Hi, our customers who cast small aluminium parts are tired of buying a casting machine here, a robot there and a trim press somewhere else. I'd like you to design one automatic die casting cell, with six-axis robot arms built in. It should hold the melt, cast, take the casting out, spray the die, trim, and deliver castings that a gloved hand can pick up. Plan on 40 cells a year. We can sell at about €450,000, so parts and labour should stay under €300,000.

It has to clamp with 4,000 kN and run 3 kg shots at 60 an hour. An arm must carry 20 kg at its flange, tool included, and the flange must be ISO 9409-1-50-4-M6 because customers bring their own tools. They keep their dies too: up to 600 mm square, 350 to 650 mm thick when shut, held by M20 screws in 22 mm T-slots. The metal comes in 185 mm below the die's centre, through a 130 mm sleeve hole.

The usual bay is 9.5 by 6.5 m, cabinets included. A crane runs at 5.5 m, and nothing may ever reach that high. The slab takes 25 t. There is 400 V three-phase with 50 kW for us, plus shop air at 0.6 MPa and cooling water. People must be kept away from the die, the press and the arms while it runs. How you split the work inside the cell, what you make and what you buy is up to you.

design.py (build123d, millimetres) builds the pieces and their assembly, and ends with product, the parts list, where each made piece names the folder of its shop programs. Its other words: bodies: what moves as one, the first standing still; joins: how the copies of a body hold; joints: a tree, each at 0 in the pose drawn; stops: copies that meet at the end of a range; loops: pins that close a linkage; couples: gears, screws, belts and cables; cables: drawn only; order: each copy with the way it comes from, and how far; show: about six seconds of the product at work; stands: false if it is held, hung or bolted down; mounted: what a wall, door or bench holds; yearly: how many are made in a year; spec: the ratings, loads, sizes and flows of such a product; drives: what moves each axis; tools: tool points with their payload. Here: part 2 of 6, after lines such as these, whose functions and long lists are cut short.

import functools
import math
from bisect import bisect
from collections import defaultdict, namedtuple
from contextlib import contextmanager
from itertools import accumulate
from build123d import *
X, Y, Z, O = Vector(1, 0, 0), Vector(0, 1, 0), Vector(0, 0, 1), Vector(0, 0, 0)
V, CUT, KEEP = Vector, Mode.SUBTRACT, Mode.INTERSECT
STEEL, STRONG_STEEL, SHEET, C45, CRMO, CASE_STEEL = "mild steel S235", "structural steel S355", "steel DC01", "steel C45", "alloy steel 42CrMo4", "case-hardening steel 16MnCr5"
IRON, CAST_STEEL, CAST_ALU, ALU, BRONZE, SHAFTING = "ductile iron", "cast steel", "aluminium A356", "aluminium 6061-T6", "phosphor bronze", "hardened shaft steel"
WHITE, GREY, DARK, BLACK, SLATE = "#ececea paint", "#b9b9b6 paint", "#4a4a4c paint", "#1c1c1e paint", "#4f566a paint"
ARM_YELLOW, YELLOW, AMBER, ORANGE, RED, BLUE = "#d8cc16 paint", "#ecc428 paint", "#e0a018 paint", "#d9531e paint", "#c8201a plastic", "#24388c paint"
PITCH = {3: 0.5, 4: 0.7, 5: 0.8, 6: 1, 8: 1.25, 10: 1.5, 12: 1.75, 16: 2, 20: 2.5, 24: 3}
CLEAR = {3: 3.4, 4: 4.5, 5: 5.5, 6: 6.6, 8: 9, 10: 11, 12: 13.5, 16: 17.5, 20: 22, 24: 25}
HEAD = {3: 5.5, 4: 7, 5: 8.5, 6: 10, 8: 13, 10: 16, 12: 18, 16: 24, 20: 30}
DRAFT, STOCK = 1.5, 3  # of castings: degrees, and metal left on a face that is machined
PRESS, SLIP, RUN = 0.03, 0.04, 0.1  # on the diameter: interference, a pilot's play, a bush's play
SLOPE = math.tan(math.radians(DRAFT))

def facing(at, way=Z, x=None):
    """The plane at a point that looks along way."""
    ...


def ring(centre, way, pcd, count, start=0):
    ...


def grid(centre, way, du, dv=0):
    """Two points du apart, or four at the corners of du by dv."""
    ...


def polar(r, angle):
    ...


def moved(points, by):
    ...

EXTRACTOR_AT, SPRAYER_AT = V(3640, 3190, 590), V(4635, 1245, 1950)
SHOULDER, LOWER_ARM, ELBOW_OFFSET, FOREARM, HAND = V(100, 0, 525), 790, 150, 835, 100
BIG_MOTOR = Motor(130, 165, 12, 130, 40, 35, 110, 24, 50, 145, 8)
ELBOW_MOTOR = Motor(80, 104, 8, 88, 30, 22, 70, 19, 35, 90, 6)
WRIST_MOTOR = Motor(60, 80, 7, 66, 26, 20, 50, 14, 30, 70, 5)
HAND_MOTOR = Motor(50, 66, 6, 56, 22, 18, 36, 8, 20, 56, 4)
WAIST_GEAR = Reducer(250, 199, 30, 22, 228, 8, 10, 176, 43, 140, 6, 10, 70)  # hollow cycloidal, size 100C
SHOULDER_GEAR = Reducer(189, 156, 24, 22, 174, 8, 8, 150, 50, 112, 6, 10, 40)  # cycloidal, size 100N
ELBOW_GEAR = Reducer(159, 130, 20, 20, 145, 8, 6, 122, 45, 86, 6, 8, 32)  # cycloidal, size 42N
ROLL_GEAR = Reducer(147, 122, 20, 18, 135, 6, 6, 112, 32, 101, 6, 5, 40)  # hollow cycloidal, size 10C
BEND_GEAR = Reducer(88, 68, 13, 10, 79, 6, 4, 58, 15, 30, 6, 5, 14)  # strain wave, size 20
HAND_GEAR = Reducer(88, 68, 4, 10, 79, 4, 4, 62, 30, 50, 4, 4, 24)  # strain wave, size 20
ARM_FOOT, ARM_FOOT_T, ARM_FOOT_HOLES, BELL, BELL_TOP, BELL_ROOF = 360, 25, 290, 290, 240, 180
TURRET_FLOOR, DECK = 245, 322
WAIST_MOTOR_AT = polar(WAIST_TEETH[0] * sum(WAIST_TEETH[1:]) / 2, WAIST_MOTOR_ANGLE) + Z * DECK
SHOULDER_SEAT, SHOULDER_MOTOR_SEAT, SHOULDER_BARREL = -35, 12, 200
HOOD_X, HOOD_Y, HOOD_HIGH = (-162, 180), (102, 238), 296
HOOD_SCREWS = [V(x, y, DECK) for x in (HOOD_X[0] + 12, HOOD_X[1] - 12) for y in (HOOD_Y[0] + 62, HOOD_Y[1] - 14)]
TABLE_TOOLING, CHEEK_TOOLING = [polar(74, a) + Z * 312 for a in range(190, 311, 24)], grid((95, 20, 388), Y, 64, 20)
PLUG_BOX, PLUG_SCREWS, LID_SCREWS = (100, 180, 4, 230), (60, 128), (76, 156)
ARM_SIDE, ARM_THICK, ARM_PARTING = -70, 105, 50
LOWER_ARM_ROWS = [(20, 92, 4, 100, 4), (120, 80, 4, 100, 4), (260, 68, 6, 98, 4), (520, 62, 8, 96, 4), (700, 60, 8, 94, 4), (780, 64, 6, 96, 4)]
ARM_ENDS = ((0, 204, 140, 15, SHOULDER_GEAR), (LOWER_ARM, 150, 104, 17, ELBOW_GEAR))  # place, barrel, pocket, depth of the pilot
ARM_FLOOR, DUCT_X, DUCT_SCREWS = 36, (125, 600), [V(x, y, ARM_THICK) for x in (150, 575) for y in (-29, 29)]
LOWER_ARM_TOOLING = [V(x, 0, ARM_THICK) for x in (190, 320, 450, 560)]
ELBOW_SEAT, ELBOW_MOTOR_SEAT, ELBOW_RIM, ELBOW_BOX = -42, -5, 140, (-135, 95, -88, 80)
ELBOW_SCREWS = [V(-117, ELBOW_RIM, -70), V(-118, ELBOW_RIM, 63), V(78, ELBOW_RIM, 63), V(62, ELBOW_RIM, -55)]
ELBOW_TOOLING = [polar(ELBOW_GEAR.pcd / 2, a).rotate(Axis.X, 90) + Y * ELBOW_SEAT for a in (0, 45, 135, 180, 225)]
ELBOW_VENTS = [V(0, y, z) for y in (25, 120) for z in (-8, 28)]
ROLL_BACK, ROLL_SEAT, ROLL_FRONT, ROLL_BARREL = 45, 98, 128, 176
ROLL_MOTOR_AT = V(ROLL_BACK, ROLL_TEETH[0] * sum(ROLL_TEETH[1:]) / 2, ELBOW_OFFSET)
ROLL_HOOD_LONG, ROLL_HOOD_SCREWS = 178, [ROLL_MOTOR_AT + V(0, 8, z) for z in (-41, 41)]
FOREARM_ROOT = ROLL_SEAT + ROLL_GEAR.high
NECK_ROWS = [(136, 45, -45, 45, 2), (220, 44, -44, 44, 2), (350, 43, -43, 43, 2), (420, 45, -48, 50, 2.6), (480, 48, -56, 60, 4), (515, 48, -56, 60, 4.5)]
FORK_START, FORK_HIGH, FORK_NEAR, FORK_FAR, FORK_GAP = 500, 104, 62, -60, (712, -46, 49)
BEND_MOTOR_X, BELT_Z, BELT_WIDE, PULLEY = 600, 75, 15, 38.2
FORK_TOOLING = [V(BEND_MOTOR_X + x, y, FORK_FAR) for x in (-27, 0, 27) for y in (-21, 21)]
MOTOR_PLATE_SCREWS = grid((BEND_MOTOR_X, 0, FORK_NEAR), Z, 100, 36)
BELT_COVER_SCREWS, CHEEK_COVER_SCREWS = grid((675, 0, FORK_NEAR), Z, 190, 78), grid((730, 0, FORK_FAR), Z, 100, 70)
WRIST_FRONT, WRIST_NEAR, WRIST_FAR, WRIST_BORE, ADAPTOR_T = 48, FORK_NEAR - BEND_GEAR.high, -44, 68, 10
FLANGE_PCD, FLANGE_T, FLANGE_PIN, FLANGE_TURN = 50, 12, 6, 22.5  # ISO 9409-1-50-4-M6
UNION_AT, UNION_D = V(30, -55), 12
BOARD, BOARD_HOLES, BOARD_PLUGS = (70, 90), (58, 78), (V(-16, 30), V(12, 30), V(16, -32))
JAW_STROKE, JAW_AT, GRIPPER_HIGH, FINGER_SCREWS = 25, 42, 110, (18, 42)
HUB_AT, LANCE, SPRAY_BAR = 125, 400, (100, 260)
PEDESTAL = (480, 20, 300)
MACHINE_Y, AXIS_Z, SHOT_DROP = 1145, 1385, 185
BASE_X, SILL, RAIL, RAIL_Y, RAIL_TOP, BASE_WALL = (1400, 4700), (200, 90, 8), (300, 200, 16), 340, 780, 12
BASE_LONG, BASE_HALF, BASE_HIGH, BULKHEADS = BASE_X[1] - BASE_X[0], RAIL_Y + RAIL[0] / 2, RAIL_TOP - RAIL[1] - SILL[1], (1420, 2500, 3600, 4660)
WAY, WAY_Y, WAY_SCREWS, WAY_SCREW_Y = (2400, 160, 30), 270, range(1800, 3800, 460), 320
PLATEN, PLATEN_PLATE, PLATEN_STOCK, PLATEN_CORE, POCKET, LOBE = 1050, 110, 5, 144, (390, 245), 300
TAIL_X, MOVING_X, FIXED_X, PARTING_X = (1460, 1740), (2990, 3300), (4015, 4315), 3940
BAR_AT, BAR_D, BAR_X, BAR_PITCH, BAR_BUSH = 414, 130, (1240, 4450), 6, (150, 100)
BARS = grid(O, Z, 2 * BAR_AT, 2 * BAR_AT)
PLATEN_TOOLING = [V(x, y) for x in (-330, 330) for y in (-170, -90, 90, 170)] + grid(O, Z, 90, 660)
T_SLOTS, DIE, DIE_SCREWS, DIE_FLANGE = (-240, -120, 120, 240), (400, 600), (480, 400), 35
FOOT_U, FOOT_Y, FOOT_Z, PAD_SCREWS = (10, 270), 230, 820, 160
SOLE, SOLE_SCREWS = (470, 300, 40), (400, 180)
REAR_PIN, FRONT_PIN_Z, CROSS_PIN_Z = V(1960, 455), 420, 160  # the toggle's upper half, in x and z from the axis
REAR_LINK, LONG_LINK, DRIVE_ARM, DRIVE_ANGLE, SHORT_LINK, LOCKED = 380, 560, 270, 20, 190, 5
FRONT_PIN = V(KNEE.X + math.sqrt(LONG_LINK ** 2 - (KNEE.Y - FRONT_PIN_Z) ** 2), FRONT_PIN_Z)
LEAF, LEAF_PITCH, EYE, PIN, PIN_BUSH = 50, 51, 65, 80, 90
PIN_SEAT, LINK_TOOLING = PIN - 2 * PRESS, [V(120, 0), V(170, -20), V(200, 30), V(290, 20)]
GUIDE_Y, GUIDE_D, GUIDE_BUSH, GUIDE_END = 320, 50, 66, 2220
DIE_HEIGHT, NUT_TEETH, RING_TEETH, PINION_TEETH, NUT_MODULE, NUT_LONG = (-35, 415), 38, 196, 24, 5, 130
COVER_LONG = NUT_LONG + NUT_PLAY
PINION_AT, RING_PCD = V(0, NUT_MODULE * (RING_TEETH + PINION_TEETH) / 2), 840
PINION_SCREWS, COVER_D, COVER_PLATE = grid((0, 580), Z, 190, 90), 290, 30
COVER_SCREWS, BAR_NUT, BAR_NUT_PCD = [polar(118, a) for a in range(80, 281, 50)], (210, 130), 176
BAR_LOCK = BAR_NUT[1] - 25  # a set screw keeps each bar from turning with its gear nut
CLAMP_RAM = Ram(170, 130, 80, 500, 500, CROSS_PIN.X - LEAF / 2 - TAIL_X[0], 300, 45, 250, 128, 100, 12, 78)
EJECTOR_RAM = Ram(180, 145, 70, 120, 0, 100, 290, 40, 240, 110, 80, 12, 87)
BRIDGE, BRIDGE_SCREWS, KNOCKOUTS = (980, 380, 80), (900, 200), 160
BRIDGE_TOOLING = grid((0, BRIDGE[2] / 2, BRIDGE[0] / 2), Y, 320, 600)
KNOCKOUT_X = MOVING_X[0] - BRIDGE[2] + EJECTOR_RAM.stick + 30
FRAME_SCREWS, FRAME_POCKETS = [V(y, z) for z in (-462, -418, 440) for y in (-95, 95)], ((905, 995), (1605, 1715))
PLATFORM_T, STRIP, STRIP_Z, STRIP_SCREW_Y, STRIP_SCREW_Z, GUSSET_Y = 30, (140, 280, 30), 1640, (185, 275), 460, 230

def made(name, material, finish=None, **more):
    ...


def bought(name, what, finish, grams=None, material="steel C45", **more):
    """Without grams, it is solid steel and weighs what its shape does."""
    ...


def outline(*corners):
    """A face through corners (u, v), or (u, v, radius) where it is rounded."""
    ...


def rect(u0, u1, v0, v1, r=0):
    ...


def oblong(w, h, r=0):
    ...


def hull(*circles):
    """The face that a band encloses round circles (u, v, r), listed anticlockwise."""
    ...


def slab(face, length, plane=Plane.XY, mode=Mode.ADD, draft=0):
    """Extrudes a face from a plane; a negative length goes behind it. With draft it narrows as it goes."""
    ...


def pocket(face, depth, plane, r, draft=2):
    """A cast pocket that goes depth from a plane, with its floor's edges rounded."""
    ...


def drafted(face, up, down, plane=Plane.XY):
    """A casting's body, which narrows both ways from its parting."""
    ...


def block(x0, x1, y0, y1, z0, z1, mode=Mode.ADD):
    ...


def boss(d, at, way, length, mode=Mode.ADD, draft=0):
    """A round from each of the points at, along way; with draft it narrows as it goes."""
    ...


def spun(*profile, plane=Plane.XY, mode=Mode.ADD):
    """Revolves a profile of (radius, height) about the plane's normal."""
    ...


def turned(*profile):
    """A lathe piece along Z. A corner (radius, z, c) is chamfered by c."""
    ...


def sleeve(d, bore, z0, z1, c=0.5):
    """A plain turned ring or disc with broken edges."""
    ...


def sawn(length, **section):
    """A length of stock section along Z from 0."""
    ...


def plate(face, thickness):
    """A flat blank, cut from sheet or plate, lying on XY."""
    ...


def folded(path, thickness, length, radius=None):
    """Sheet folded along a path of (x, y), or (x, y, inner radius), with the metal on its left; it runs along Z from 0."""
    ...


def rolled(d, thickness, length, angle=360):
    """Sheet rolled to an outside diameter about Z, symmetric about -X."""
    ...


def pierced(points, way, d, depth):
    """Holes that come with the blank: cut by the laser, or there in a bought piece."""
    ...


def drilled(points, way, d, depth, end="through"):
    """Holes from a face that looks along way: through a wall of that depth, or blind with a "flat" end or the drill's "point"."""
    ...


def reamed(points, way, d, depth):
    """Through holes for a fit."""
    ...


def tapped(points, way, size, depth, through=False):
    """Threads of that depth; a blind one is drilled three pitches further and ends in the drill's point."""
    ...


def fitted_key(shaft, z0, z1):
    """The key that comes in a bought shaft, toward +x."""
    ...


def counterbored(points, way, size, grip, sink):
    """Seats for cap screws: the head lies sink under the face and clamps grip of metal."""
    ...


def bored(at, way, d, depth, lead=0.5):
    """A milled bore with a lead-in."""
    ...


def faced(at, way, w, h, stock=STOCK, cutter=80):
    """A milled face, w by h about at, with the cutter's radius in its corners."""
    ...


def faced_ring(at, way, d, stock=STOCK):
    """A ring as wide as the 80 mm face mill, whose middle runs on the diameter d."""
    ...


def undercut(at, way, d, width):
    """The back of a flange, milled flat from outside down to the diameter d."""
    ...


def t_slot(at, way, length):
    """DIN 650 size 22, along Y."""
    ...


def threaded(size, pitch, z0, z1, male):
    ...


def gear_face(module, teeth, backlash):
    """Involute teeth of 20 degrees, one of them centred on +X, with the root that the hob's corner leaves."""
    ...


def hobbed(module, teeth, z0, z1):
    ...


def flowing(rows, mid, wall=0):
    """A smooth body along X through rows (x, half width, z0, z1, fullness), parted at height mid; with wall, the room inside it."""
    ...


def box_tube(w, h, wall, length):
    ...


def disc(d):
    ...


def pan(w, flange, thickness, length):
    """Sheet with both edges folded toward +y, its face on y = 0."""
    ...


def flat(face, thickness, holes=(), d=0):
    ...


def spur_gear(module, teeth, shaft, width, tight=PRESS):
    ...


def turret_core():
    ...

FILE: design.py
def turret_form():
    side = facing(O, -Y)
    with BuildPart() as table:
        motor = WAIST_MOTOR_AT
        slab(hull((0, 0, BELL / 2), (motor.X, motor.Y, 48)), 100, facing(Z * 230))
        add(drafted(rect(-200, 200, TURRET_FLOOR - 5.5, 312), 150, 150, side), mode=KEEP)
    with BuildPart() as p:
        add(table.part)
        slab(rect(HOOD_X[0] - 10, HOOD_X[1] + 10, 298, DECK + 8, 10), -HOOD_Y[1] - 4, side, draft=DRAFT)
        cheek = hull((SHOULDER.X, SHOULDER.Z, SHOULDER_BARREL / 2 - 8), (72, 318, 26), (112, 318, 26))
        add(drafted(cheek, 29, 20, side))
        slab(outline((-42, TURRET_FLOOR + 4, 12), (42, TURRET_FLOOR + 4, 12), (42, DECK), (-42, DECK)), -HOOD_Y[1] - 4, side, draft=DRAFT)
        # It stands on these two pads on the mill
        slab(rect(-45, 45, TURRET_FLOOR - 2, 308, 8), BELL / 2 + 1, side, draft=DRAFT)
        add(drafted(rect(SHOULDER.X - 40, SHOULDER.X + 40, SHOULDER.Z, SHOULDER.Z + SHOULDER_BARREL / 2 + 3, 4), 32, HOOD_Y[0] - 8, side))
        boss(SHOULDER_BARREL + 4, SHOULDER, -Y, STOCK - SHOULDER_SEAT, draft=DRAFT)
        boss(SHOULDER_BARREL + 4, SHOULDER, Y, HOOD_Y[0] - 6, draft=DRAFT)
        boss(176, SHOULDER + Y * HOOD_Y[0], -Y, HOOD_Y[0] - SHOULDER_MOTOR_SEAT - STOCK, CUT, DRAFT)
        boss(SHOULDER_GEAR.pilot - 4, SHOULDER + Y * (SHOULDER_SEAT - STOCK), Y, SHOULDER_GEAR.deep + 2, CUT, 2)
        for way in (Y, -Y):
            boss(BIG_MOTOR.pilot - 6, SHOULDER, way, 20, CUT, -2)
    return p.part


@made("Turret", IRON, ARM_YELLOW)
def make_turret():
    with BuildPart() as p:
        add(turret_form())
        add(turret_core(), mode=CUT)
        floor, seat, motor = Z * TURRET_FLOOR, SHOULDER + Y * SHOULDER_SEAT, SHOULDER + Y * SHOULDER_MOTOR_SEAT
        faced_ring(floor, -Z, 258, 6)
        bored(floor, -Z, WAIST_GEAR.pilot, WAIST_GEAR.deep + 2)
        tapped(ring(floor, -Z, WAIST_GEAR.pcd, WAIST_GEAR.screws, 22.5), -Z, 10, 18)
        faced(V(10, HOOD_Y[0] + 90, DECK), Z, 460, 184, 8)
        faced(V(WAIST_MOTOR_AT.X - 40, WAIST_MOTOR_AT.Y, DECK), Z, 226, 146, 8, 50)
        bored(WAIST_MOTOR_AT, Z, BIG_MOTOR.pilot, 4, lead=0)
        bored(WAIST_MOTOR_AT - Z * 4, Z, 62, BIG_MOTOR.stub - 2, lead=0)
        tapped(ring(WAIST_MOTOR_AT, Z, BIG_MOTOR.pcd, 4, 45), Z, 8, 12)
        drilled(HOOD_SCREWS, Z, CLEAR[6], 24)
        faced_ring(seat, -Y, 216)
        bored(seat, -Y, SHOULDER_GEAR.pilot, SHOULDER_GEAR.deep + 2)
        tapped(ring(seat, -Y, SHOULDER_GEAR.pcd, SHOULDER_GEAR.screws, 22.5), -Y, 8, 16)
        bored(motor + Y * STOCK, Y, BIG_MOTOR.corners + 3, STOCK, lead=0)
        bored(motor, Y, BIG_MOTOR.pilot, 22)
        tapped(ring(motor, Y, BIG_MOTOR.pcd, 4, 45), Y, 8, 21, through=True)
        drilled(CHEEK_TOOLING, Y, CLEAR[6], 49)  # tooling holes
        drilled(TABLE_TOOLING, Z, CLEAR[6], 15)  # tooling holes
    return p.part


@made("Left turret", IRON, ARM_YELLOW)
def make_left_turret():
    with BuildPart() as p:
        add(make_turret())
        mirror(about=Plane.XZ, mode=Mode.REPLACE)
    return p.part


HOOD_FEET = [V(HOOD_Y[1] - q.Y, q.X - sum(HOOD_X) / 2) for q in HOOD_SCREWS]


def hood_shape(wall, beyond):
    """The turret hood's outside, or the room inside its wall. It is open toward the lower arm; x runs from its back to that side."""
    half, deep, lean = (HOOD_X[1] - HOOD_X[0]) / 2, HOOD_Y[1] - HOOD_Y[0] + beyond, HOOD_HIGH * SLOPE
    with BuildPart() as p:
        slab(outline((wall - half, 0), (half - wall, 0), (half - lean - wall, HOOD_HIGH - wall, 55 - wall), (wall + lean - half, HOOD_HIGH - wall, 55 - wall)), deep, Plane.YZ)
        slab(outline((wall, 0), (deep, 0), (deep - lean, HOOD_HIGH), (wall + lean, HOOD_HIGH)), 2 * half, facing(Y * half, -Y), KEEP)
        if beyond:
            slab(rect(wall, deep, wall - half, half - wall), -40, draft=5)
    return p.part


def turret_hood_core():
    with BuildPart() as p:
        add(hood_shape(5, 40))
        for q in HOOD_FEET:
            slab(rect(q.X - 10, q.X + 8, *sorted((q.Y - math.copysign(8, q.Y), q.Y * 1.2))), 22, mode=CUT)
    return p.part


@made("Turret hood", CAST_ALU, ARM_YELLOW)
def make_turret_hood():
    with BuildPart() as p:
        add(hood_shape(0, 0))
        add(turret_hood_core(), mode=CUT)
        tapped(HOOD_FEET, -Z, 6, 14)
    return p.part


def lower_arm_core():
    with BuildPart() as p:
        add(flowing([(60, *LOWER_ARM_ROWS[1][1:]), *LOWER_ARM_ROWS[2:5], (750, *LOWER_ARM_ROWS[4][1:])], ARM_PARTING, 9))
        for x, barrel, hollow, _, _ in ARM_ENDS:
            boss(barrel - 6, X * x, Z, ARM_FLOOR + STOCK, CUT)
            boss(hollow - 2 * STOCK, V(x, 0, ARM_FLOOR + STOCK), Z, ARM_THICK)
    return p.part


def lower_arm_form():
    with BuildPart() as p:
        add(flowing(LOWER_ARM_ROWS, ARM_PARTING))
        for x, barrel, _, pilot, gear in ARM_ENDS:
            boss(barrel, V(x, 0, ARM_PARTING), Z, ARM_THICK + STOCK - ARM_PARTING, draft=3)
            boss(barrel, V(x, 0, ARM_PARTING), -Z, ARM_PARTING + STOCK, draft=DRAFT)
            boss(gear.out - 4, V(x, 0, -STOCK), Z, pilot, CUT, 2)
        slab(rect(DUCT_X[0] - 2, DUCT_X[1] + 2, -40, 40, 10), 17, facing(Z * (ARM_THICK - 17)), draft=3)
    return p.part


@made("Lower arm", IRON, ARM_YELLOW)
def make_lower_arm():
    """x runs from the shoulder to the elbow, z away from the reducers."""
    with BuildPart() as p:
        add(lower_arm_form())
        add(lower_arm_core(), mode=CUT)
        for x, barrel, hollow, pilot, gear in ARM_ENDS:
            inner, outer = X * x, V(x, 0, ARM_THICK)
            faced(inner, -Z, barrel + 30, barrel + 30)
            bored(inner, -Z, gear.out + SLIP, pilot)
            faced(outer, Z, barrel + 20, barrel + 20)
            bored(outer, Z, hollow, ARM_THICK - ARM_FLOOR)
            drilled(ring(inner + Z * pilot, -Z, gear.out_pcd, gear.out_screws, 30), -Z, CLEAR[gear.out_screw], ARM_FLOOR - pilot)
            tapped(ring(outer, Z, hollow + 18, 3, 0 if x else 180), Z, 5, 10)
        tapped(DUCT_SCREWS, Z, 5, 8)
        drilled(LOWER_ARM_TOOLING, Z, CLEAR[8], ARM_THICK)  # tooling holes
    return p.part


def barrel_cap(hollow, start):
    with BuildPart() as p:
        r = hollow / 2
        turned((0, 4), (r - 8, 4), (r - 8, -4), (r - 0.1, -4, 0.5), (r - 0.1, 0), (r + 17, 0), (r + 17, 5, 1.5), (r, 5), (r - 10, 10), (0, 10))
        drilled(ring(Z * 5, Z, hollow + 18, 3, start), Z, CLEAR[5], 5)
    return p.part


@made("Shoulder cap", ALU, ARM_YELLOW)
def make_shoulder_cap():
    return barrel_cap(ARM_ENDS[0][2], 180)


@made("Elbow cap", ALU, ARM_YELLOW)
def make_elbow_cap():
    return barrel_cap(ARM_ENDS[1][2], 0)


@made("Cable duct", SHEET, ARM_YELLOW)
def make_cable_duct():
    with BuildPart() as p:
        folded([(0, 37), (0, 18), (24, 18), (24, -18), (0, -18), (0, -37)], 1.5, DUCT_X[1] - DUCT_X[0])
        pierced([V(1.5, q.Y, q.X - DUCT_X[0]) for q in DUCT_SCREWS], X, CLEAR[5], 1.5)
    return p.part


def elbow_core():
    axis = facing(Z * ELBOW_OFFSET, X)
    with BuildPart() as p:
        spun((0, 10), (15, 10), (15, ROLL_BACK + 13), (58, ROLL_BACK + 13), (58, ROLL_SEAT + STOCK), (71, ROLL_SEAT + STOCK), (71, ROLL_FRONT + 45), (0, ROLL_FRONT + 45), plane=axis)
        boss(WRIST_MOTOR.pilot - 6, ROLL_MOTOR_AT - X * 35, X, 66)
    return p.part


def elbow_form():
    side, (x0, x1, z0, z1) = facing(O, -Y), ELBOW_BOX
    outside = outline((x0, z0, 30), (x1, z0, 80), (x1, z1, 24), (x0, z1, 24))
    inside = outline((x0 + 11, z0 + 11, 40), (28, z0 + 11, 20), (x1 - 11, -21, 20), (x1 - 11, z1 - 11, 38), (x0 + 11, z1 - 11, 38))
    with BuildPart() as case:
        slab(hull((0, ELBOW_OFFSET, ROLL_BARREL / 2), (ROLL_MOTOR_AT.Y, 110, 44), (ROLL_MOTOR_AT.Y, ELBOW_OFFSET + 8, 44)), 120, facing(X * 30, X))
        add(drafted(rect(ROLL_BACK - 6, ROLL_FRONT + 5, 0, 300), 100, 140, side), mode=KEEP)
        slab(outline((200, 92), (ROLL_FRONT - 4, 92), (x1 - 2, 110), (x1 - 4, 160), (200, 160)), 300, mode=CUT)
    with BuildPart() as p:
        add(drafted(outside, STOCK - ELBOW_SEAT, ELBOW_RIM, side))
        add(case.part)
        pocket(inside, ELBOW_RIM, facing(Y * ELBOW_RIM, -Y), 2.5, DRAFT)
        boss(ELBOW_GEAR.pilot - 4, Y * (ELBOW_SEAT - STOCK), Y, ELBOW_GEAR.deep + 2, CUT, 2)
        pocket(rect(x0 + 14, -92, z0 + 20, z1 - 16, 10), -34, facing(Y * (ELBOW_SEAT - STOCK), -Y), 4, 3)
        boss(ELBOW_MOTOR.pilot - 6, O, -Y, 30, CUT, -2)
    return p.part


@made("Elbow housing", CAST_ALU, ARM_YELLOW)
def make_elbow_housing():
    with BuildPart() as p:
        add(elbow_form())
        add(elbow_core(), mode=CUT)
        seat, motor, front = Y * ELBOW_SEAT, Y * ELBOW_MOTOR_SEAT, V(ROLL_FRONT, 0, ELBOW_OFFSET)
        faced(seat + V(-20, 0, -42), -Y, 300, 256, 20, 20)
        bored(seat, -Y, ELBOW_GEAR.pilot, ELBOW_GEAR.deep + 2)
        tapped(ring(seat, -Y, ELBOW_GEAR.pcd, ELBOW_GEAR.screws, 22.5), -Y, 6, 14)
        bored(O, Y, ELBOW_MOTOR.corners + 3, -ELBOW_MOTOR_SEAT, lead=0)
        bored(seat + Y * (ELBOW_GEAR.deep + 2), -Y, ELBOW_MOTOR.pilot, 19, lead=0)
        tapped(ring(motor, Y, ELBOW_MOTOR.pcd, 4, 45), Y, 6, 18, through=True)
        tapped(ELBOW_SCREWS, Y, 5, 12)
        drilled(ELBOW_TOOLING, -Y, CLEAR[6], -ELBOW_SEAT)  # tooling holes
        for x, way in zip(ELBOW_BOX, (-X, X)):
            drilled(moved(ELBOW_VENTS, X * x), way, CLEAR[6], 24)  # they also hold it on the mill
        faced(front, X, 260, 230, 5)
        bored(front, X, ROLL_GEAR.d + 2, ROLL_FRONT - ROLL_SEAT)
        bored(V(ROLL_SEAT, 0, ELBOW_OFFSET), X, ROLL_GEAR.pilot, ROLL_SEAT - ROLL_BACK - 10)
        tapped(ring((ROLL_SEAT, 0, ELBOW_OFFSET), X, ROLL_GEAR.pcd, ROLL_GEAR.screws, 30), X, 6, 14)
        faced(ROLL_MOTOR_AT + V(0, 18, 28), -X, 130, 166, 6, 20)
        bored(ROLL_MOTOR_AT, -X, WRIST_MOTOR.pilot, WRIST_MOTOR.stub + 3)
        for q in ring(ROLL_MOTOR_AT, -X, WRIST_MOTOR.pcd, 4, 45):
            tapped([q], -X, 5, 13 if q.Y < ROLL_MOTOR_AT.Y else 10, through=q.Y < ROLL_MOTOR_AT.Y)
        tapped(ROLL_HOOD_SCREWS, -X, 4, 10)
        drilled([V(-75, 65, ELBOW_BOX[3])], Z, 25, 14)  # cable way
        drilled([V(ELBOW_BOX[1], 76, 30)], X, 25, 16)  # cable way
    return p.part


@made("Left elbow housing", CAST_ALU, ARM_YELLOW)
def make_left_elbow_housing():
    with BuildPart() as p:
        add(make_elbow_housing())
        mirror(about=Plane.XZ, mode=Mode.REPLACE)
    return p.part


@made("Elbow cover", "aluminium 5052-H32", ARM_YELLOW)
def make_elbow_cover():
    x0, x1, z0, z1 = (v + way * 4 for v, way in zip(ELBOW_BOX, (1, -1, 1, -1)))
    return flat(outline((x0, z0, 26), (x1, z0, 76), (x1, z1, 20), (x0, z1, 20)), 3, [V(q.X, q.Z) for q in ELBOW_SCREWS], CLEAR[5])


@made("Roll motor hood", "PA12", ARM_YELLOW)
def make_roll_motor_hood():
    """z runs back from the gear case, x away from the forearm's axis."""
    with BuildPart() as p:
        slab(rect(-38, 46, -50, 50, 10), ROLL_HOOD_LONG)
        fillet(p.edges().group_by(Axis.Z)[-1], 5)
        slab(rect(-35, 43, -47, 47, 7), ROLL_HOOD_LONG - 3, mode=CUT)
        for side in (-1, 1):
            slab(rect(0, 16, *sorted((side * 34, side * 48))), ROLL_HOOD_LONG - 2)
            slab(rect(3, 13, *sorted((side * 36.5, side * 51))), ROLL_HOOD_LONG, facing(Z * 6), CUT)
            pierced([V(8, side * 41, 6)], Z, CLEAR[4], 6)
            pierced([V(-12, side * 50, 120)], Y * side, 24, 3)  # cable way
        pierced([V(-38, 0, 140)], -X, 20, 3)  # cable way
    return p.part


def fork_outline(start, inset=0):
    r = FORK_HIGH / 2 - inset
    return outline((start, -r, 8), (FOREARM + r, -r, r), (FOREARM + r, r, r), (start, r, 8))


def forearm_core():
    with BuildPart() as p:
        add(flowing(NECK_ROWS, 0, 6))
        boss(60, X * (FOREARM_ROOT - 50), X, 70)
        slab(rect(FORK_START + 8, FORK_GAP[0] - 8, -44, 44, 8), 106, facing(Z * (FORK_FAR + 7)))
        slab(rect(BEND_MOTOR_X - 38, BEND_MOTOR_X + 38, -32, 32, 6), 60, facing(Z * 40))
    return p.part


def fork_core():
    gap, far, near = FORK_GAP
    with BuildPart() as p:
        slab(rect(gap, FOREARM + 90, far, near, 6), 180, facing(Y * 90, -Y))
    return p.part


def forearm_form():
    with BuildPart() as flange:
        boss(156, X * (FOREARM_ROOT - 10), X, 40)
        add(drafted(rect(FOREARM_ROOT - 5, FOREARM_ROOT + 15, -90, 90), 80, 80), mode=KEEP)
    with BuildPart() as p:
        add(drafted(fork_outline(FORK_START), FORK_NEAR + STOCK, -FORK_FAR))
        fillet(p.edges().group_by(Axis.Z)[0], 5)
        add([flowing(NECK_ROWS, 0), flange.part])
    return p.part


@made("Forearm", CAST_ALU, ARM_YELLOW)
def make_forearm():
    """x runs from the elbow's axis to the wrist, z toward the belt."""
    with BuildPart() as p:
        add(forearm_form())
        add([forearm_core(), fork_core()], mode=CUT)
        near, far, root = V(FOREARM, 0, FORK_NEAR), V(FOREARM, 0, FORK_FAR), X * FOREARM_ROOT
        faced(V(700, 0, FORK_NEAR), Z, 480, 130)
        bored(near, Z, BEND_GEAR.pilot, FORK_NEAR - FORK_GAP[2] + 1)
        tapped(ring(near, Z, BEND_GEAR.pcd, BEND_GEAR.screws, 30), Z, 4, FORK_NEAR - FORK_GAP[2], through=True)
        tapped(MOTOR_PLATE_SCREWS, Z, 5, 9, through=True)
        tapped(BELT_COVER_SCREWS[::2], Z, 4, 12)
        tapped(BELT_COVER_SCREWS[1::2], Z, 4, FORK_NEAR - FORK_GAP[2], through=True)
        bored(far, -Z, 52, 7)
        bored(far + Z * 7, -Z, 48, 8, lead=0)
        tapped(CHEEK_COVER_SCREWS[::2], -Z, 4, 7, through=True)
        tapped(CHEEK_COVER_SCREWS[1::2], -Z, 4, FORK_GAP[1] - FORK_FAR, through=True)
        drilled([V(685, 0, FORK_FAR)], -Z, 18, 7)  # cable way
        drilled(FORK_TOOLING, -Z, CLEAR[6], 7)  # tooling holes
        faced(root, -X, 240, 240, 6)
        undercut(root + X * 10, -X, 91, 6)
        drilled(ring(root, -X, ROLL_GEAR.out_pcd, ROLL_GEAR.out_screws, 30), -X, CLEAR[5], 10)
    return p.part


BELT_COVER_HIGH, CHEEK_COVER_HIGH = 38, 15


def belt_cover_ramp(wall):
    with BuildPart() as p:
        high, x = BELT_COVER_HIGH - wall, FORK_START + 2 * wall
        slab(outline((x, 4), (x, -40), (900, -40), (900, high), (FORK_START + 62 + wall / 3, high)), 120, facing(Y * 60, -Y))
    return p.part


def belt_cover_core():
    with BuildPart() as p:
        add(drafted(fork_outline(FORK_START + 12, 6.2), BELT_COVER_HIGH - 4.5, 25))
        add(belt_cover_ramp(4.5), mode=KEEP)
        for q in BELT_COVER_SCREWS:
            slab(rect(q.X - 6, q.X + 6, *sorted((q.Y * 0.84, q.Y * 1.3))), BELT_COVER_HIGH, mode=CUT)
    return p.part


@made("Belt cover", CAST_ALU, ARM_YELLOW)
def make_belt_cover():
    with BuildPart() as p:
        slab(fork_outline(FORK_START + 2, 1.7), BELT_COVER_HIGH, draft=DRAFT)
        fillet(p.edges().group_by(Axis.Z)[-1], 5)
        add(belt_cover_ramp(0), mode=KEEP)
        add(belt_cover_core(), mode=CUT)
        counterbored(moved(BELT_COVER_SCREWS, Z * (BELT_COVER_HIGH - FORK_NEAR)), Z, 4, BELT_COVER_HIGH - 3, 3)
    return p.part


def cheek_cover_core():
    with BuildPart() as p:
        add(drafted(fork_outline(666, 13), CHEEK_COVER_HIGH - 4.5, 20))
        for q in CHEEK_COVER_SCREWS:
            slab(rect(q.X - 6, q.X + 6, *sorted((q.Y * 0.82, q.Y * 1.3))), CHEEK_COVER_HIGH, mode=CUT)
    return p.part


@made("Cheek cover", CAST_ALU, ARM_YELLOW)
def make_cheek_cover():
    with BuildPart() as p:
        slab(fork_outline(660, 7), CHEEK_COVER_HIGH, draft=4)
        fillet(p.edges().group_by(Axis.Z)[-1], 4)
        add(cheek_cover_core(), mode=CUT)
        counterbored(moved(CHEEK_COVER_SCREWS, Z * (CHEEK_COVER_HIGH - FORK_FAR)), Z, 4, CHEEK_COVER_HIGH - 3, 3)
    return p.part


@made("Motor plate", STEEL, "zinc steel")
def make_motor_plate():
    with BuildPart() as p:
        plate(oblong(118, 62, 5), 6)
        pierced([Z * 6], Z, WRIST_MOTOR.pilot + 0.3, 6)
        for q in moved(MOTOR_PLATE_SCREWS, -V(BEND_MOTOR_X, 0, FORK_NEAR)):
            slab(hull((q.X - 1.5, q.Y, 2.75), (q.X + 1.5, q.Y, 2.75)), 6, mode=CUT)  # slots set the belt's tension
        tapped(ring(Z * 6, Z, WRIST_MOTOR.pcd, 4, 45), Z, 5, 6, through=True)
    return p.part


def wrist_core():
    with BuildPart() as p:
        boss(WRIST_BORE - 6, -X * 50, X, 160)
    return p.part


def wrist_form():
    return drafted(outline((-62, -42, 16), (WRIST_FRONT + 4.5, -42, 3), (WRIST_FRONT + 4.5, 42, 3), (-62, 42, 16)), WRIST_NEAR + STOCK, STOCK - WRIST_FAR)


@made("Wrist housing", CAST_ALU, ARM_YELLOW)
def make_wrist_housing():
    with BuildPart() as p:
        add(wrist_form())
        add(wrist_core(), mode=CUT)
        front = X * WRIST_FRONT
        faced(V(-4, 0, WRIST_NEAR), Z, 160, 130)
        faced(V(-4, 0, WRIST_FAR), -Z, 160, 130)
        faced(front, X, 130, 140, 5)
        bored(front, X, WRIST_BORE, 100)
        tapped(ring(front, X, HAND_GEAR.pcd, 4, 45), X, 4, 12)
        bored(Z * WRIST_FAR, -Z, 40 - PRESS, 19)
        for q in ring(O, Z, BEND_GEAR.out_pcd, BEND_GEAR.out_screws):
            drilled([q + Z * 30], -Z, 9.5, WRIST_NEAR - 38, "flat")
            drilled([q + Z * (WRIST_NEAR - 8)], -Z, CLEAR[5], 8)
    return p.part


@made("Wrist axle", C45, "steel")
def make_wrist_axle():
    with BuildPart() as p:
        turned((10, 0, 0.5), (22, 0, 0.5), (22, 2), (20, 2), (20, 25, 0.8), (10, 25, 0.5))
    return p.part


@made("Hand adaptor", ALU, BLACK)
def make_hand_adaptor():
    with BuildPart() as p:
        r, pilot, seat = HAND_GEAR.d / 2, HAND_MOTOR.pilot / 2, HAND_GEAR.pilot / 2
        turned((pilot, 0, 0.3), (r, 0, 0.5), (r, ADAPTOR_T, 0.5), (seat, ADAPTOR_T, 0.3), (seat, ADAPTOR_T - HAND_GEAR.deep - 0.2), (pilot, ADAPTOR_T - HAND_GEAR.deep - 0.2))
        drilled(ring(Z * ADAPTOR_T, Z, HAND_GEAR.pcd, 4, 45), Z, CLEAR[4], ADAPTOR_T)
        tapped(ring(O, -Z, HAND_MOTOR.pcd, 4, 45), -Z, 4, ADAPTOR_T - HAND_GEAR.deep - 0.2, through=True)
    return p.part


@made("Tool flange", C45, "blackened steel")
def make_tool_flange():
    with BuildPart() as p:
        turned((15.75, 0), (31.5, 0, 0.5), (31.5, FLANGE_T, 0.5), (15.75, FLANGE_T, 0.5))  # ISO 9409-1-50-4-M6
        counterbored(ring(Z * FLANGE_T, Z, HAND_GEAR.out_pcd, 4, FLANGE_TURN), Z, 4, FLANGE_T - 5, 5)
        reamed([V(FLANGE_PCD / 2, 0, FLANGE_T)], Z, FLANGE_PIN, FLANGE_T)
        tapped(ring(Z * FLANGE_T, Z, FLANGE_PCD, 4, 45), Z, 6, FLANGE_T, through=True)
    return p.part


@bought("Flange pin", "dowel ISO 8734, 6 m6 x 18", "steel")
def make_flange_pin():
    with BuildPart() as p:
        sleeve(FLANGE_PIN + 0.012, 0, 0, FLANGE_T + 6)
    return p.part


# ---------------------------------------------------------------- arms: connector box

@made("Connector box", STEEL, ARM_YELLOW)
def make_connector_box():
    return box_tube(*PLUG_BOX)


@made("Connector box floor", STEEL, ARM_YELLOW)
def make_connector_box_floor():
    with BuildPart() as p:
        plate(oblong(*PLUG_BOX[:2]), 5)
        pierced(grid(Z * 5, Z, *PLUG_SCREWS), Z, CLEAR[6], 5)
        pierced([V(-22, 0, 5)], Z, 40, 5)
    return p.part


@made("Connector box rim", STEEL, ARM_YELLOW)
def make_connector_box_rim():
    with BuildPart() as p:
        plate(oblong(*PLUG_BOX[:2]), 6)
        w, h = PLUG_BOX[0] / 2 - 9, PLUG_BOX[1] / 2 - 9
        slab(outline((-w, 8 - h), (-w + 12, 8 - h), (-w + 12, -h), (w - 12, -h), (w - 12, 8 - h), (w, 8 - h), (w, h - 8), (w - 12, h - 8), (w - 12, h), (-w + 12, h), (-w + 12, h - 8), (-w, h - 8)), 6, mode=CUT)
        tapped(grid(Z * 6, Z, *LID_SCREWS), Z, 4, 6, through=True)
    return p.part


@made("Connector lid", STEEL, ARM_YELLOW)
def make_connector_lid():
    with BuildPart() as p:
        plate(oblong(*PLUG_BOX[:2], 4), 4)
        pierced(grid(Z * 4, Z, *LID_SCREWS), Z, CLEAR[4], 4)
        pierced(grid(Z * 4, Z, 0, 124), Z, 24.2, 4)
        pierced([UNION_AT + Z * 4], Z, UNION_D + 0.2, 4)
        tapped(grid(Z * 4, Z, *BOARD_HOLES), Z, 3, 4, through=True)
    return p.part


@bought("Arm socket", "keyed circular panel socket M23, 28 A, snap-in", "black plastic", 60, "PA6")
def make_arm_socket():
    with BuildPart() as p:
        spun((0, -24), (12, -24), (12, -6), (12.6, -4), (12, -4), (12, 0), (16, 0), (16, 4), (13, 4), (13, 16), (10, 16), (10, 6), (0, 6))
    return p.part


@bought("Hose union", "push-in bulkhead union for hose 8, snap-in", "black plastic", 8, "POM")
def make_hose_union():
    with BuildPart() as p:
        r = UNION_D / 2
        spun((4, -16), (r, -16), (r, -7), (r + 0.6, -4), (r, -4), (r, 0), (r + 1.5, 0), (r + 1.5, 12), (4, 12))
    return p.part


@bought("Board spacer", "spacer 6 x 3.2 x 8", "black plastic", 1, "PA6")
def make_board_spacer():
    with BuildPart() as p:
        spun((1.6, 0), (3, 0), (3, 8), (1.6, 8))
    return p.part


@made("Backup board", "FR4")
def make_backup_board():
    """Carries the encoders' backup cell and the brake release; both are reached by taking off the connector lid."""
    return flat(oblong(*BOARD, 3), 1.6, grid(O, Z, *BOARD_HOLES), 3.2)


# ---------------------------------------------------------------- arms: tools and stand

def tool_plate(d, thickness):
    turned((0, -4), (15.75 - SLIP / 2, -4, 0.5), (15.75 - SLIP / 2, 0), (d / 2, 0, 0.5), (d / 2, thickness, 1), (0, thickness))


@made("Gripper adaptor", ALU, BLACK)
def make_gripper_adaptor():
    with BuildPart() as p:
        tool_plate(116, 20)
        counterbored(ring(Z * 20, Z, FLANGE_PCD, 4, 45), Z, 6, 12, 8)
        tapped(grid(Z * 20, Z, 60, 76), Z, 6, 20, through=True)
        drilled([X * (FLANGE_PCD / 2)], -Z, FLANGE_PIN + 0.1, 8, "point")
    return p.part


GRIPPER = "pneumatic parallel gripper with double-acting cylinder and built-in 5/2 valve 24 V, 2 x 25 mm stroke, 1500 N at 0.6 MPa"


@bought("Gripper body", GRIPPER, BLACK, 3200, ALU)
def make_gripper_body():
    with BuildPart() as p:
        slab(oblong(76, 92, 6), 10)
        slab(oblong(96, 60, 8), GRIPPER_HIGH - 36)
        slab(oblong(150, 60, 4), 44, facing(Z * (GRIPPER_HIGH - 44)))
        for side in (-1, 1):
            x0, x1 = sorted((side * (JAW_AT - JAW_STROKE - 12), side * (JAW_AT + 26)))
            block(x0, x1, -20.05, 20.05, GRIPPER_HIGH - 24.05, GRIPPER_HIGH - 9.95, CUT)
            block(x0, x1, -12.05, 12.05, GRIPPER_HIGH - 10, GRIPPER_HIGH, CUT)
        pierced(grid(Z * 10, Z, 60, 76), Z, CLEAR[6], 10)
    return p.part


@bought("Gripper jaw", GRIPPER, "blackened steel", 350)
def make_gripper_jaw():
    with BuildPart() as p:
        block(-12, 26, -20, 20, -24, -10)
        block(6, 26, -12, 12, -10, 56)
        block(-12, 6, -12, 12, -10, 2)
        pierced([V(26, 0, z) for z in FINGER_SCREWS], X, CLEAR[8], 20)
    return p.part


@made("Finger", C45, "blackened steel")
def make_finger():
    """x runs along the finger, y away from the casting. The pair opens to 80, and its vees take the biscuit of 70."""
    with BuildPart() as p:
        plate(outline((2, 6), (2, -12), (48, -12), (58, -2), (98, 16, 12), (138, -2), (176, -2), (176, 10, 4), (100, 38, 25), (58, 20), (58, 6)), 20)
        tapped([V(z, 6, 10) for z in FINGER_SCREWS], Y, 8, 18, through=True)
    return p.part


@made("Lance flange", ALU, ARM_YELLOW)
def make_lance_flange():
    with BuildPart() as p:
        end = HUB_AT - 40
        turned((0, -4), (15.75 - SLIP / 2, -4, 0.5), (15.75 - SLIP / 2, 0), (38, 0, 0.5), (38, 12, 1), (19, 12), (19, end), (0, end))
        drilled(ring(O, -Z, FLANGE_PCD, 4, 45), -Z, CLEAR[6], 12)
        drilled([X * (FLANGE_PCD / 2)], -Z, FLANGE_PIN + 0.1, 12)
    return p.part


@made("Lance hub", ALU, ARM_YELLOW)
def make_lance_hub():
    with BuildPart() as p:
        sawn(70, type="box", w=80, h=80, wall=6, r=0)
        for way, d in ((Y, 8), (-Y, 25)):
            drilled([way * 40 + Z * 35], way, d, 6)
    return p.part


@bought("Lance inlet", "weld-on compression union for hose 8", "aluminium", 20, ALU)
def make_lance_inlet():
    with BuildPart() as p:
        spun((4, 0), (13, 0), (13, 8), (10, 8), (10, 22), (4, 22))
    return p.part


@made("Lance cheek", ALU, ARM_YELLOW)
def make_lance_cheek():
    with BuildPart() as p:
        turned((0, 0), (64, 0, 1), (64, 16, 4), (0, 16))
    return p.part


@made("Lance", ALU, "aluminium")
def make_lance():
    with BuildPart() as p:
        sawn(LANCE, type="tube", d=45, wall=4)
    return p.part


@made("Spray manifold", ALU, "aluminium")
def make_spray_manifold():
    with BuildPart() as p:
        side, long = SPRAY_BAR
        sawn(long, type="box", w=side, h=side, wall=6, r=0)
        drilled([V(0, side / 2, long / 2)], Y, 25, 6)
        for way in (X, -X):
            drilled([way * (side / 2) + Z * (long / 2)], way, 12, 6)
            tapped([way * (side / 2) + Z * z for z in (20, long - 20)], way, 5, 6, through=True)
    return p.part


@made("Manifold end", "aluminium 5052-H32", "aluminium")
def make_manifold_end():
    return flat(oblong(SPRAY_BAR[0], SPRAY_BAR[0]), 3)


@bought("Nozzle bar", "spray bar with 10 nozzles and an O-ring round its inlet, 0.6 MPa", "#7f9fb8 paint", 900, ALU)
def make_nozzle_bar():
    with BuildPart() as p:
        slab(oblong(SPRAY_BAR[1], 84, 5), 20)
        nozzles = [V(x, y, 20) for x in range(-80, 81, 40) for y in (-22, 22)]
        boss(12, nozzles, Z, 14, draft=10)
        boss(12, O, Z, 10, CUT)
        pierced(grid(Z * 20, Z, SPRAY_BAR[1] - 40), Z, CLEAR[5], 20)
    return p.part


@made("Pedestal plate", STEEL, DARK)
def make_pedestal_plate():
    with BuildPart() as p:
        plate(oblong(PEDESTAL[0], PEDESTAL[0], 30), PEDESTAL[1])
        tapped(grid(Z * PEDESTAL[1], Z, ARM_FOOT_HOLES, ARM_FOOT_HOLES), Z, 16, PEDESTAL[1], through=True)
    return p.part


@made("Pedestal foot", STEEL, DARK)
def make_pedestal_foot():
    return flat(oblong(640, 640, 30), PEDESTAL[1], grid(O, Z, 540, 540), 26)


@made("Pedestal column", STEEL, DARK)
def make_pedestal_column():
    with BuildPart() as p:
        sawn(EXTRACTOR_AT.Z - 2 * PEDESTAL[1], type="tube", d=324, wall=10)
    return p.part


# ---------------------------------------------------------------- machine: base

@made("Base sill", STEEL, SLATE)
def make_base_sill():
    return box_tube(*SILL, BASE_LONG)


@made("Base side", STEEL, SLATE)
def make_base_side():
    return flat(rect(0, BASE_LONG / 2, 0, BASE_HIGH), BASE_WALL)


@made("Bulkhead", STEEL, SLATE)
def make_bulkhead():
    return flat(oblong(2 * (BASE_HALF - BASE_WALL), BASE_HIGH), 20, [O], 260)


@made("Base rail", STEEL, SLATE)
def make_base_rail():
    with BuildPart() as p:
        sawn(BASE_LONG, type="box", w=RAIL[0], h=RAIL[1], wall=RAIL[2], r=0)
        top = Y * (RAIL[1] / 2) - Z * BASE_X[0]
        tapped([top + V(side * (RAIL_Y - WAY_SCREW_Y), 0, x) for side in (-1, 1) for x in WAY_SCREWS], Y, 12, RAIL[2], through=True)
        tapped(grid(top + Z * (sum(FIXED_X) / 2), Y, *SOLE_SCREWS[::-1]), Y, 16, RAIL[2], through=True)
    return p.part


@made("Way", "wear steel 450 HB", "steel")
def make_way():
    with BuildPart() as p:
        plate(rect(0, WAY[0], -WAY[1] / 2, WAY[1] / 2), WAY[2])
        drilled([V(x - BASE_X[0], WAY_SCREW_Y - WAY_Y, WAY[2]) for x in WAY_SCREWS], Z, CLEAR[12], WAY[2])
        tapped([V(TAIL_X[0] + FOOT_U[0] + DIE_HEIGHT[0] - HEAD[12] / 2 - BASE_X[0], FOOT_Y - WAY_Y, WAY[2])], Z, 12, WAY[2], through=True)
    return p.part


@made("Sole plate", STEEL, SLATE)
def make_sole_plate():
    return flat(oblong(*SOLE[:2], 10), SOLE[2], grid(O, Z, *SOLE_SCREWS), CLEAR[16])


@made("Platen foot", STEEL, WHITE)
def make_platen_foot():
    """Its top edge follows the platen's draft."""
    with BuildPart() as p:
        top = [(u, AXIS_Z - PLATEN / 2 - FOOT_Z + (u + PLATEN_STOCK) * SLOPE) for u in FOOT_U]
        plate(outline((FOOT_U[0], 0), (FOOT_U[1], 0), *top[::-1]), 50)
        tapped(grid((sum(FOOT_U) / 2, 0, 25), -Y, PAD_SCREWS), -Y, 6, 14)
    return p.part


@bought("Slide pad", "self-lubricating bronze wear plate 260 x 50 x 10", "bronze", 1080, BRONZE)
def make_slide_pad():
    with BuildPart() as p:
        slab(oblong(FOOT_U[1] - FOOT_U[0], 50), 10)
        pierced(grid(Z * 10, Z, PAD_SCREWS), Z, CLEAR[6], 10)
        boss(11.5, grid(O, Z, PAD_SCREWS), Z, 6.5, CUT)
    return p.part


# ---------------------------------------------------------------- machine: platens and tie bars
# A platen's flat face is z = 0, and its pocket opens toward +z.

def platen_cores(thick, *more):
    r = PLATEN_CORE / 2
    core = Solid.revolve(Plane.XZ * outline((0, -70), (r - 6, -70), (r, -PLATEN_STOCK), (r, thick + PLATEN_STOCK), (r - 6, thick + 70), (0, thick + 70)), 360, Axis.Z)
    short = Solid.revolve(Plane.XZ * outline((0, -70), (r - 6, -70), (r, -PLATEN_STOCK), (r, PLATEN_PLATE), (r - 6, PLATEN_PLATE + 60), (0, PLATEN_PLATE + 60)), 360, Axis.Z)
    return [Pos(q) * core for q in BARS] + [Pos(q) * short for q in more]

def platen_form(thick, lobes=False):
    (far, near), parting, high = POCKET, facing(-Z * PLATEN_STOCK), thick + 2 * PLATEN_STOCK
    quarter = [(far, near, 40), (near, near, 60), (near, far, 40)]
    cross = [(*tuple(V(u, v).rotate(Axis.Z, 90 * k))[:2], r) for k in range(4) for u, v, r in quarter]
    with BuildPart() as p:
        slab(oblong(PLATEN, PLATEN, 130 if lobes else 40), high, parting, draft=DRAFT)
        if lobes:
            boss(LOBE, moved(BARS, parting.origin), Z, high, draft=DRAFT)
            slab(rect(-140, 140, 480, 660, 20), 100, parting, draft=DRAFT)
        pocket(outline(*cross), PLATEN_PLATE - thick - PLATEN_STOCK, facing(Z * (thick + PLATEN_STOCK)), 20)
    return p.part


def platen(thick, lobes=False, *cored):
    add(platen_form(thick, lobes))
    add(platen_cores(thick, *cored), mode=CUT)
    drilled(moved(PLATEN_TOOLING, Z * PLATEN_PLATE), Z, CLEAR[8], PLATEN_PLATE + PLATEN_STOCK)  # tooling holes
    for x in (-380, 0, 380):
        faced(V(x, 65 if lobes and not x else 0), -Z, 440, 1280 if lobes and not x else 1200, PLATEN_STOCK)
        faced(V(x, 0, thick), Z, 440, 1200, PLATEN_STOCK)
    for q in BARS:
        bored(q, -Z, *BAR_BUSH, lead=1)


def cover_plane(q):
    """The frame of a gear nut and its cover, behind the tail platen: x points to the machine's axis."""
    return facing(q, -Z, -q.normalized())


@made("Tail platen", CAST_STEEL, WHITE)
def make_tail_platen():
    with BuildPart() as p:
        platen(TAIL_X[1] - TAIL_X[0], True, O)
        tapped([cover_plane(q).from_local_coords(s) for q in BARS for s in COVER_SCREWS] + PINION_SCREWS + ring(O, -Z, RING_PCD, 8, 22.5), -Z, 12, 26)
        tapped(ring(O, -Z, CLAMP_RAM.pcd, 4, 45), -Z, 20, 40)
        drilled(grid(O, -Z, 2 * GUIDE_Y), -Z, CLEAR[20], PLATEN_PLATE)
    return p.part


@made("Moving platen", CAST_STEEL, ORANGE)
def make_moving_platen():
    thick = MOVING_X[1] - MOVING_X[0]
    with BuildPart() as p:
        platen(thick)
        for q in BARS:
            bored(q + Z * thick, Z, *BAR_BUSH, lead=1)
        for x in T_SLOTS:
            t_slot(X * x, -Z, PLATEN + 10)
        drilled(grid(O, -Z, KNOCKOUTS, KNOCKOUTS), -Z, 32, PLATEN_PLATE)
        tapped(grid(Z * thick, Z, *BRIDGE_SCREWS), Z, 20, 40)
    return p.part


@made("Fixed platen", CAST_STEEL, WHITE)
def make_fixed_platen():
    back = Z * (FIXED_X[1] - FIXED_X[0])
    with BuildPart() as p:
        platen(back.Z, False, -Y * SHOT_DROP)
        for x in T_SLOTS:
            t_slot(X * x, -Z, PLATEN + 10)
        bored(-Y * SHOT_DROP, -Z, *BAR_BUSH, lead=1)
        tapped([s for q in BARS for s in ring(q + back, Z, BAR_NUT_PCD, 4, 45)], Z, 12, 26)
        tapped(moved(FRAME_SCREWS, back) + [back + V(side * y, STRIP_SCREW_Z) for side in (-1, 1) for y in STRIP_SCREW_Y], Z, 20, 40)
    return p.part


def bush(d, bore, length):
    with BuildPart() as p:
        sleeve(d + 2 * PRESS, bore + 2 * RUN, 0, length, 1)
    return p.part


@made("Bar bush", BRONZE, "bronze")
def make_bar_bush():
    return bush(BAR_BUSH[0], BAR_D, BAR_BUSH[1])


@made("Tie bar", CRMO, "polished steel")
def make_tie_bar():
    with BuildPart() as p:
        long = BAR_X[1] - BAR_X[0]
        boss(BAR_D, O, Z, long)
        threaded(BAR_D, BAR_PITCH, 0, TAIL_X[0] - BAR_X[0] + DIE_HEIGHT[1] + 5, True)
        threaded(BAR_D, BAR_PITCH, FIXED_X[1] - BAR_X[0] - 15, long, True)
        drilled([V(BAR_D / 2, 0, FIXED_X[1] - BAR_X[0] + BAR_LOCK)], X, 12.5, 18, "point")
    return p.part


@made("Bar nut", CRMO, "blackened steel")
def make_bar_nut():
    with BuildPart() as p:
        sleeve(BAR_NUT[0], BAR_D, 0, BAR_NUT[1], 5)
        threaded(BAR_D, BAR_PITCH, 0, BAR_NUT[1], False)
        drilled(ring(Z * BAR_NUT[1], Z, BAR_NUT_PCD, 4, 45), Z, CLEAR[12], BAR_NUT[1])
        tapped([V(BAR_NUT[0] / 2, 0, BAR_LOCK)], X, 16, (BAR_NUT[0] - BAR_D) / 2 + 2, through=True)
    return p.part


@bought("Bar lock", "dog point set screw M16 x 50", "blackened steel")
def make_bar_lock():
    with BuildPart() as p:
        spun((0, -50), (6, -50), (6, -36), (8, -36), (8, 0), (0, 0))
        slab(outline(*[tuple(polar(4.6, 60 * k))[:2] for k in range(6)]), -8, mode=CUT)
        threaded(16, PITCH[16], -36, 0, True)
    return p.part


# ---------------------------------------------------------------- machine: die height

@made("Gear nut", CRMO, "steel")
def make_gear_nut():
    with BuildPart() as p:
        sleeve(NUT_MODULE * (NUT_TEETH + 2), BAR_D, 0, NUT_LONG, 5)
        threaded(BAR_D, BAR_PITCH, 0, NUT_LONG, False)
        hobbed(NUT_MODULE, NUT_TEETH, 0, NUT_LONG)
    return p.part


@made("Die height pinion", CRMO, "steel")
def make_die_height_pinion():
    return spur_gear(NUT_MODULE, PINION_TEETH, 40, 100)


RING = "slewing ring bearing, 990 across, with 196 outside teeth of module 5"


@bought("Ring gear race", RING, WHITE)
def make_ring_gear_race():
    with BuildPart() as p:
        spun((400, 0), (440, 0), (440, 26), (448, 26), (448, 38), (440, 38), (440, 60), (400, 60))
        pierced(ring(Z * 60, Z, RING_PCD, 8, 22.5), Z, CLEAR[12], 60)
    return p.part


@bought("Ring gear", RING, WHITE)
def make_ring_gear():
    with BuildPart() as p:
        slab(gear_face(NUT_MODULE, RING_TEETH, 0.08 * NUT_MODULE), 54, facing(Z * 6))
        spun((0, 0), (440.1, 0), (440.1, 25.9), (448.1, 25.9), (448.1, 38.1), (440.1, 38.1), (440.1, 61), (0, 61), mode=CUT)
    return p.part


@made("Nut cover", STEEL, WHITE)
def make_nut_cover():
    with BuildPart() as p:
        rolled(COVER_D, 10, COVER_LONG, 240)
    return p.part


@made("Nut retainer", STEEL, WHITE)
def make_nut_retainer():
    with BuildPart() as p:
        plate(disc(COVER_D), COVER_PLATE)
        pierced([Z * COVER_PLATE], Z, BAR_D + 10, COVER_PLATE)
        drilled(moved(COVER_SCREWS, Z * COVER_PLATE), Z, CLEAR[12], COVER_PLATE)
    return p.part


BAR_TUBE = TAIL_X[0] - COVER_LONG - COVER_PLATE - BAR_X[0] + DIE_HEIGHT[1]


@made("Bar tube", STEEL, WHITE)
def make_bar_tube():
    with BuildPart() as p:
        sawn(BAR_TUBE, type="tube", d=168, wall=14)
    return p.part


@made("Bar tube cap", STEEL, WHITE)
def make_bar_tube_cap():
    return flat(disc(168), 10, [O], 5)


@made("Pinion cover", STEEL, WHITE)
def make_pinion_cover():
    with BuildPart() as p:
        pan(250, 140, 6, NUT_LONG)
    return p.part


HEIGHT_MOTOR = "hydraulic motor with gearbox and brake, 315 cm3, 900 Nm at 14 MPa, 200 rpm"


@bought("Die height gear case", HEIGHT_MOTOR, WHITE, 42000)
def make_die_height_gear_case():
    with BuildPart() as p:
        slab(rect(-125, 125, 440 - PINION_AT.Y, 650 - PINION_AT.Y, 12), 25)
        slab(rect(-75, 75, -110, 90, 12), 190)
        boss(40 + RUN, O, Z, 120, CUT)
        boss(60 + RUN, Z * 30, Z, 20.1, CUT)
        pierced(moved(PINION_SCREWS, Z * 25 - PINION_AT), Z, CLEAR[12], 25)
    return p.part


@bought("Die height motor", HEIGHT_MOTOR, BLACK, 9000)
def make_die_height_motor():
    with BuildPart() as p:
        slab(oblong(130, 130, 25), 20, facing(Z * 190))
        spun((0, 210), (50, 210), (50, 330, 12), (0, 330))
        block(-25, 25, 30, 70, 230, 300)
    return p.part


@bought("Die height shaft", HEIGHT_MOTOR, "steel")
def make_die_height_shaft():
    with BuildPart() as p:
        boss(40, Z * (10 - NUT_LONG), Z, NUT_LONG + 105)
        fitted_key(40, 15 - NUT_LONG, -25)
        boss(60, Z * 30.05, Z, 20)
    return p.part


# ---------------------------------------------------------------- machine: toggle and ejector

def ram_long(c):
    """Gland, piston, stroke and end cap."""
    return 60 + c.piston + c.stroke + 50


def ram_barrel(c):
    """A cylinder's body behind its mounting face z = 0; the rod comes out toward +z."""
    boss(c.flange, O, -Z, c.thick)
    boss(c.barrel, O, -Z, ram_long(c))
    boss(c.barrel + 30, -Z * ram_long(c), Z, 60)
    boss(c.bore + RUN, -Z * 60, -Z, ram_long(c) - 110, CUT)
    boss(c.rod + RUN, O, -Z, 60, CUT)
    pierced(ring(O, Z, c.pcd, 4, 45), Z, CLEAR[20], c.thick)


def ram_rod(c):
    with BuildPart() as p:
        piston = -Z * (60 + c.stroke - c.out)
        boss(c.bore, piston, -Z, c.piston)
        boss(c.rod, piston, Z, c.stick - piston.Z)
        boss(c.end, Z * c.stick, -Z, 25)
        tapped(ring(Z * c.stick, Z, c.end_pcd, 4, 45), Z, c.end_screw, 25, through=True)
    return p.part


CLAMP_CYLINDER = "hydraulic cylinder 130/80 x 500 with position sensor, 186 kN at 14 MPa"
EJECTOR_CYLINDER = "hydraulic cylinder 145/70 x 120 with position sensor, 230 kN at 14 MPa"


@bought("Clamp cylinder", CLAMP_CYLINDER, WHITE)
def make_clamp_cylinder():
    with BuildPart() as p:
        ram_barrel(CLAMP_RAM)
    return p.part


@bought("Clamp rod", CLAMP_CYLINDER, "chrome")
def make_clamp_rod():
    return ram_rod(CLAMP_RAM)


@bought("Ejector cylinder", EJECTOR_CYLINDER, DARK)
def make_ejector_cylinder():
    with BuildPart() as p:
        ram_barrel(EJECTOR_RAM)
    return p.part


@bought("Ejector rod", EJECTOR_CYLINDER, "chrome")
def make_ejector_rod():
    return ram_rod(EJECTOR_RAM)


def leaf(face, *bores):
    """A plate of the toggle with its bores (point, diameter)."""
    plate(face, LEAF)
    for q, d in bores:
        bored(V(q) + Z * LEAF, Z, d, LEAF, lead=1)


def ear(high):
    with BuildPart() as p:
        leaf(outline((-high, -EYE), (EYE, -EYE, EYE), (EYE, EYE, EYE), (-high, EYE)), (O, PIN_BUSH))
    return p.part


@made("Tail ear", STEEL, WHITE)  # welded on
def make_tail_ear():
    return ear(REAR_PIN.X - TAIL_X[1])


@made("Platen ear", STEEL, ORANGE)  # welded on
def make_platen_ear():
    return ear(MOVING_X[0] - FRONT_PIN.X)


@made("Rear link", STRONG_STEEL, DARK)
def make_rear_link():
    with BuildPart() as p:
        drive = polar(DRIVE_ARM, -DRIVE_ANGLE)
        leaf(hull((0, 0, EYE), (drive.X, drive.Y, EYE), (REAR_LINK, 0, EYE)), (O, PIN_SEAT), (drive, PIN_SEAT), (X * REAR_LINK, PIN_SEAT))
        drilled(moved(LINK_TOOLING, Z * LEAF), Z, CLEAR[8], LEAF)  # tooling holes
    return p.part


def link(length):
    with BuildPart() as p:
        leaf(hull((0, 0, EYE), (length, 0, EYE)), (O, PIN_BUSH), (X * length, PIN_SEAT))
    return p.part


@made("Long link", STRONG_STEEL, DARK)
def make_long_link():
    return link(LONG_LINK)


@made("Short link", STRONG_STEEL, DARK)
def make_short_link():
    return link(SHORT_LINK)


@made("Toggle bush", BRONZE, "bronze")
def make_toggle_bush():
    return bush(PIN_BUSH, PIN, LEAF)


@made("Guide bush", BRONZE, "bronze")
def make_guide_bush():
    return bush(GUIDE_BUSH, GUIDE_D, LEAF)


def toggle_pin(leaves):
    """Through that many leaves on each side of the middle one."""
    with BuildPart() as p:
        sawn(2 * leaves * LEAF_PITCH + LEAF, type="round", d=PIN)
    return p.part


@made("Toggle pin", SHAFTING, "steel")
def make_toggle_pin():
    return toggle_pin(5)


@made("Drive pin", SHAFTING, "steel")
def make_drive_pin():
    return toggle_pin(2)


@made("Crosshead pin", SHAFTING, "steel")
def make_crosshead_pin():
    return toggle_pin(1)


@made("Crosshead web", STRONG_STEEL, DARK)
def make_crosshead_web():
    """x runs up, y toward the die."""
    with BuildPart() as p:
        end = CROSS_PIN_Z + EYE
        face = outline((-end, -EYE, EYE), (-EYE, -EYE), (-EYE, LEAF / 2), (EYE, LEAF / 2), (EYE, -EYE), (end, -EYE, EYE), (end, EYE, EYE), (-end, EYE, EYE))
        leaf(face, (X * CROSS_PIN_Z, PIN_BUSH), (-X * CROSS_PIN_Z, PIN_BUSH))
        boss(14, grid(Y * (LEAF / 2), Z, 2 * EYE), Z, LEAF, CUT)  # reliefs for the wing's corners
    return p.part


@made("Crosshead wing", STRONG_STEEL, DARK)
def make_crosshead_wing():
    with BuildPart() as p:
        leaf(oblong(2 * GUIDE_Y + 100, 2 * EYE, 20), *((q, GUIDE_BUSH) for q in grid(O, Z, 2 * GUIDE_Y)))
        drilled(ring(Z * LEAF, Z, CLAMP_RAM.end_pcd, 4, 45), Z, CLEAR[12], LEAF)
    return p.part


def tapped_bar(d, length, size, *ends):
    with BuildPart() as p:
        sawn(length, type="round", d=d)
        for way in ends:
            tapped([Z * (length if way.Z > 0 else 0)], way, size, 2 * size + 5)
    return p.part


@made("Guide rod", C45, "chrome")
def make_guide_rod():
    return tapped_bar(GUIDE_D, GUIDE_END - TAIL_X[0] - PLATEN_PLATE, 20, -Z)


@made("Ejector bridge", STRONG_STEEL, ORANGE)
def make_ejector_bridge():
    with BuildPart() as p:
        long, wide, thick = BRIDGE
        front, back = (V(0, s * thick / 2, long / 2) for s in (1, -1))
        sawn(long, type="rect", w=wide, h=thick, r=0)
        drilled(BRIDGE_TOOLING, Y, CLEAR[8], thick)  # tooling holes
        bored(front, Y, EJECTOR_RAM.end + 10, thick, 0)
        drilled(grid(front, Y, *BRIDGE_SCREWS[::-1]), Y, CLEAR[20], thick)
        tapped(ring(back, -Y, EJECTOR_RAM.pcd, 4, 45), -Y, 20, 45)
    return p.part


@made("Ejector plate", STRONG_STEEL, DARK)
def make_ejector_plate():
    with BuildPart() as p:
        plate(oblong(KNOCKOUTS + 50, KNOCKOUTS + 50, 20), 30)
        drilled(grid(Z * 30, Z, KNOCKOUTS, KNOCKOUTS) + ring(Z * 30, Z, EJECTOR_RAM.end_pcd, 4, 45), Z, CLEAR[12], 30)
    return p.part


@made("Knockout rod", C45, "steel")
def make_knockout_rod():
    return tapped_bar(30, PARTING_X - 30 - KNOCKOUT_X, 12, -Z)


# ---------------------------------------------------------------- machine: die and hoods

def die_half(thick):
    slab(oblong(DIE_SCREWS[0] + 70, DIE[1], 8), DIE_FLANGE)
    slab(oblong(*DIE, 8), thick)
    pierced(grid(Z * DIE_FLANGE, Z, *DIE_SCREWS), Z, CLEAR[20], DIE_FLANGE)
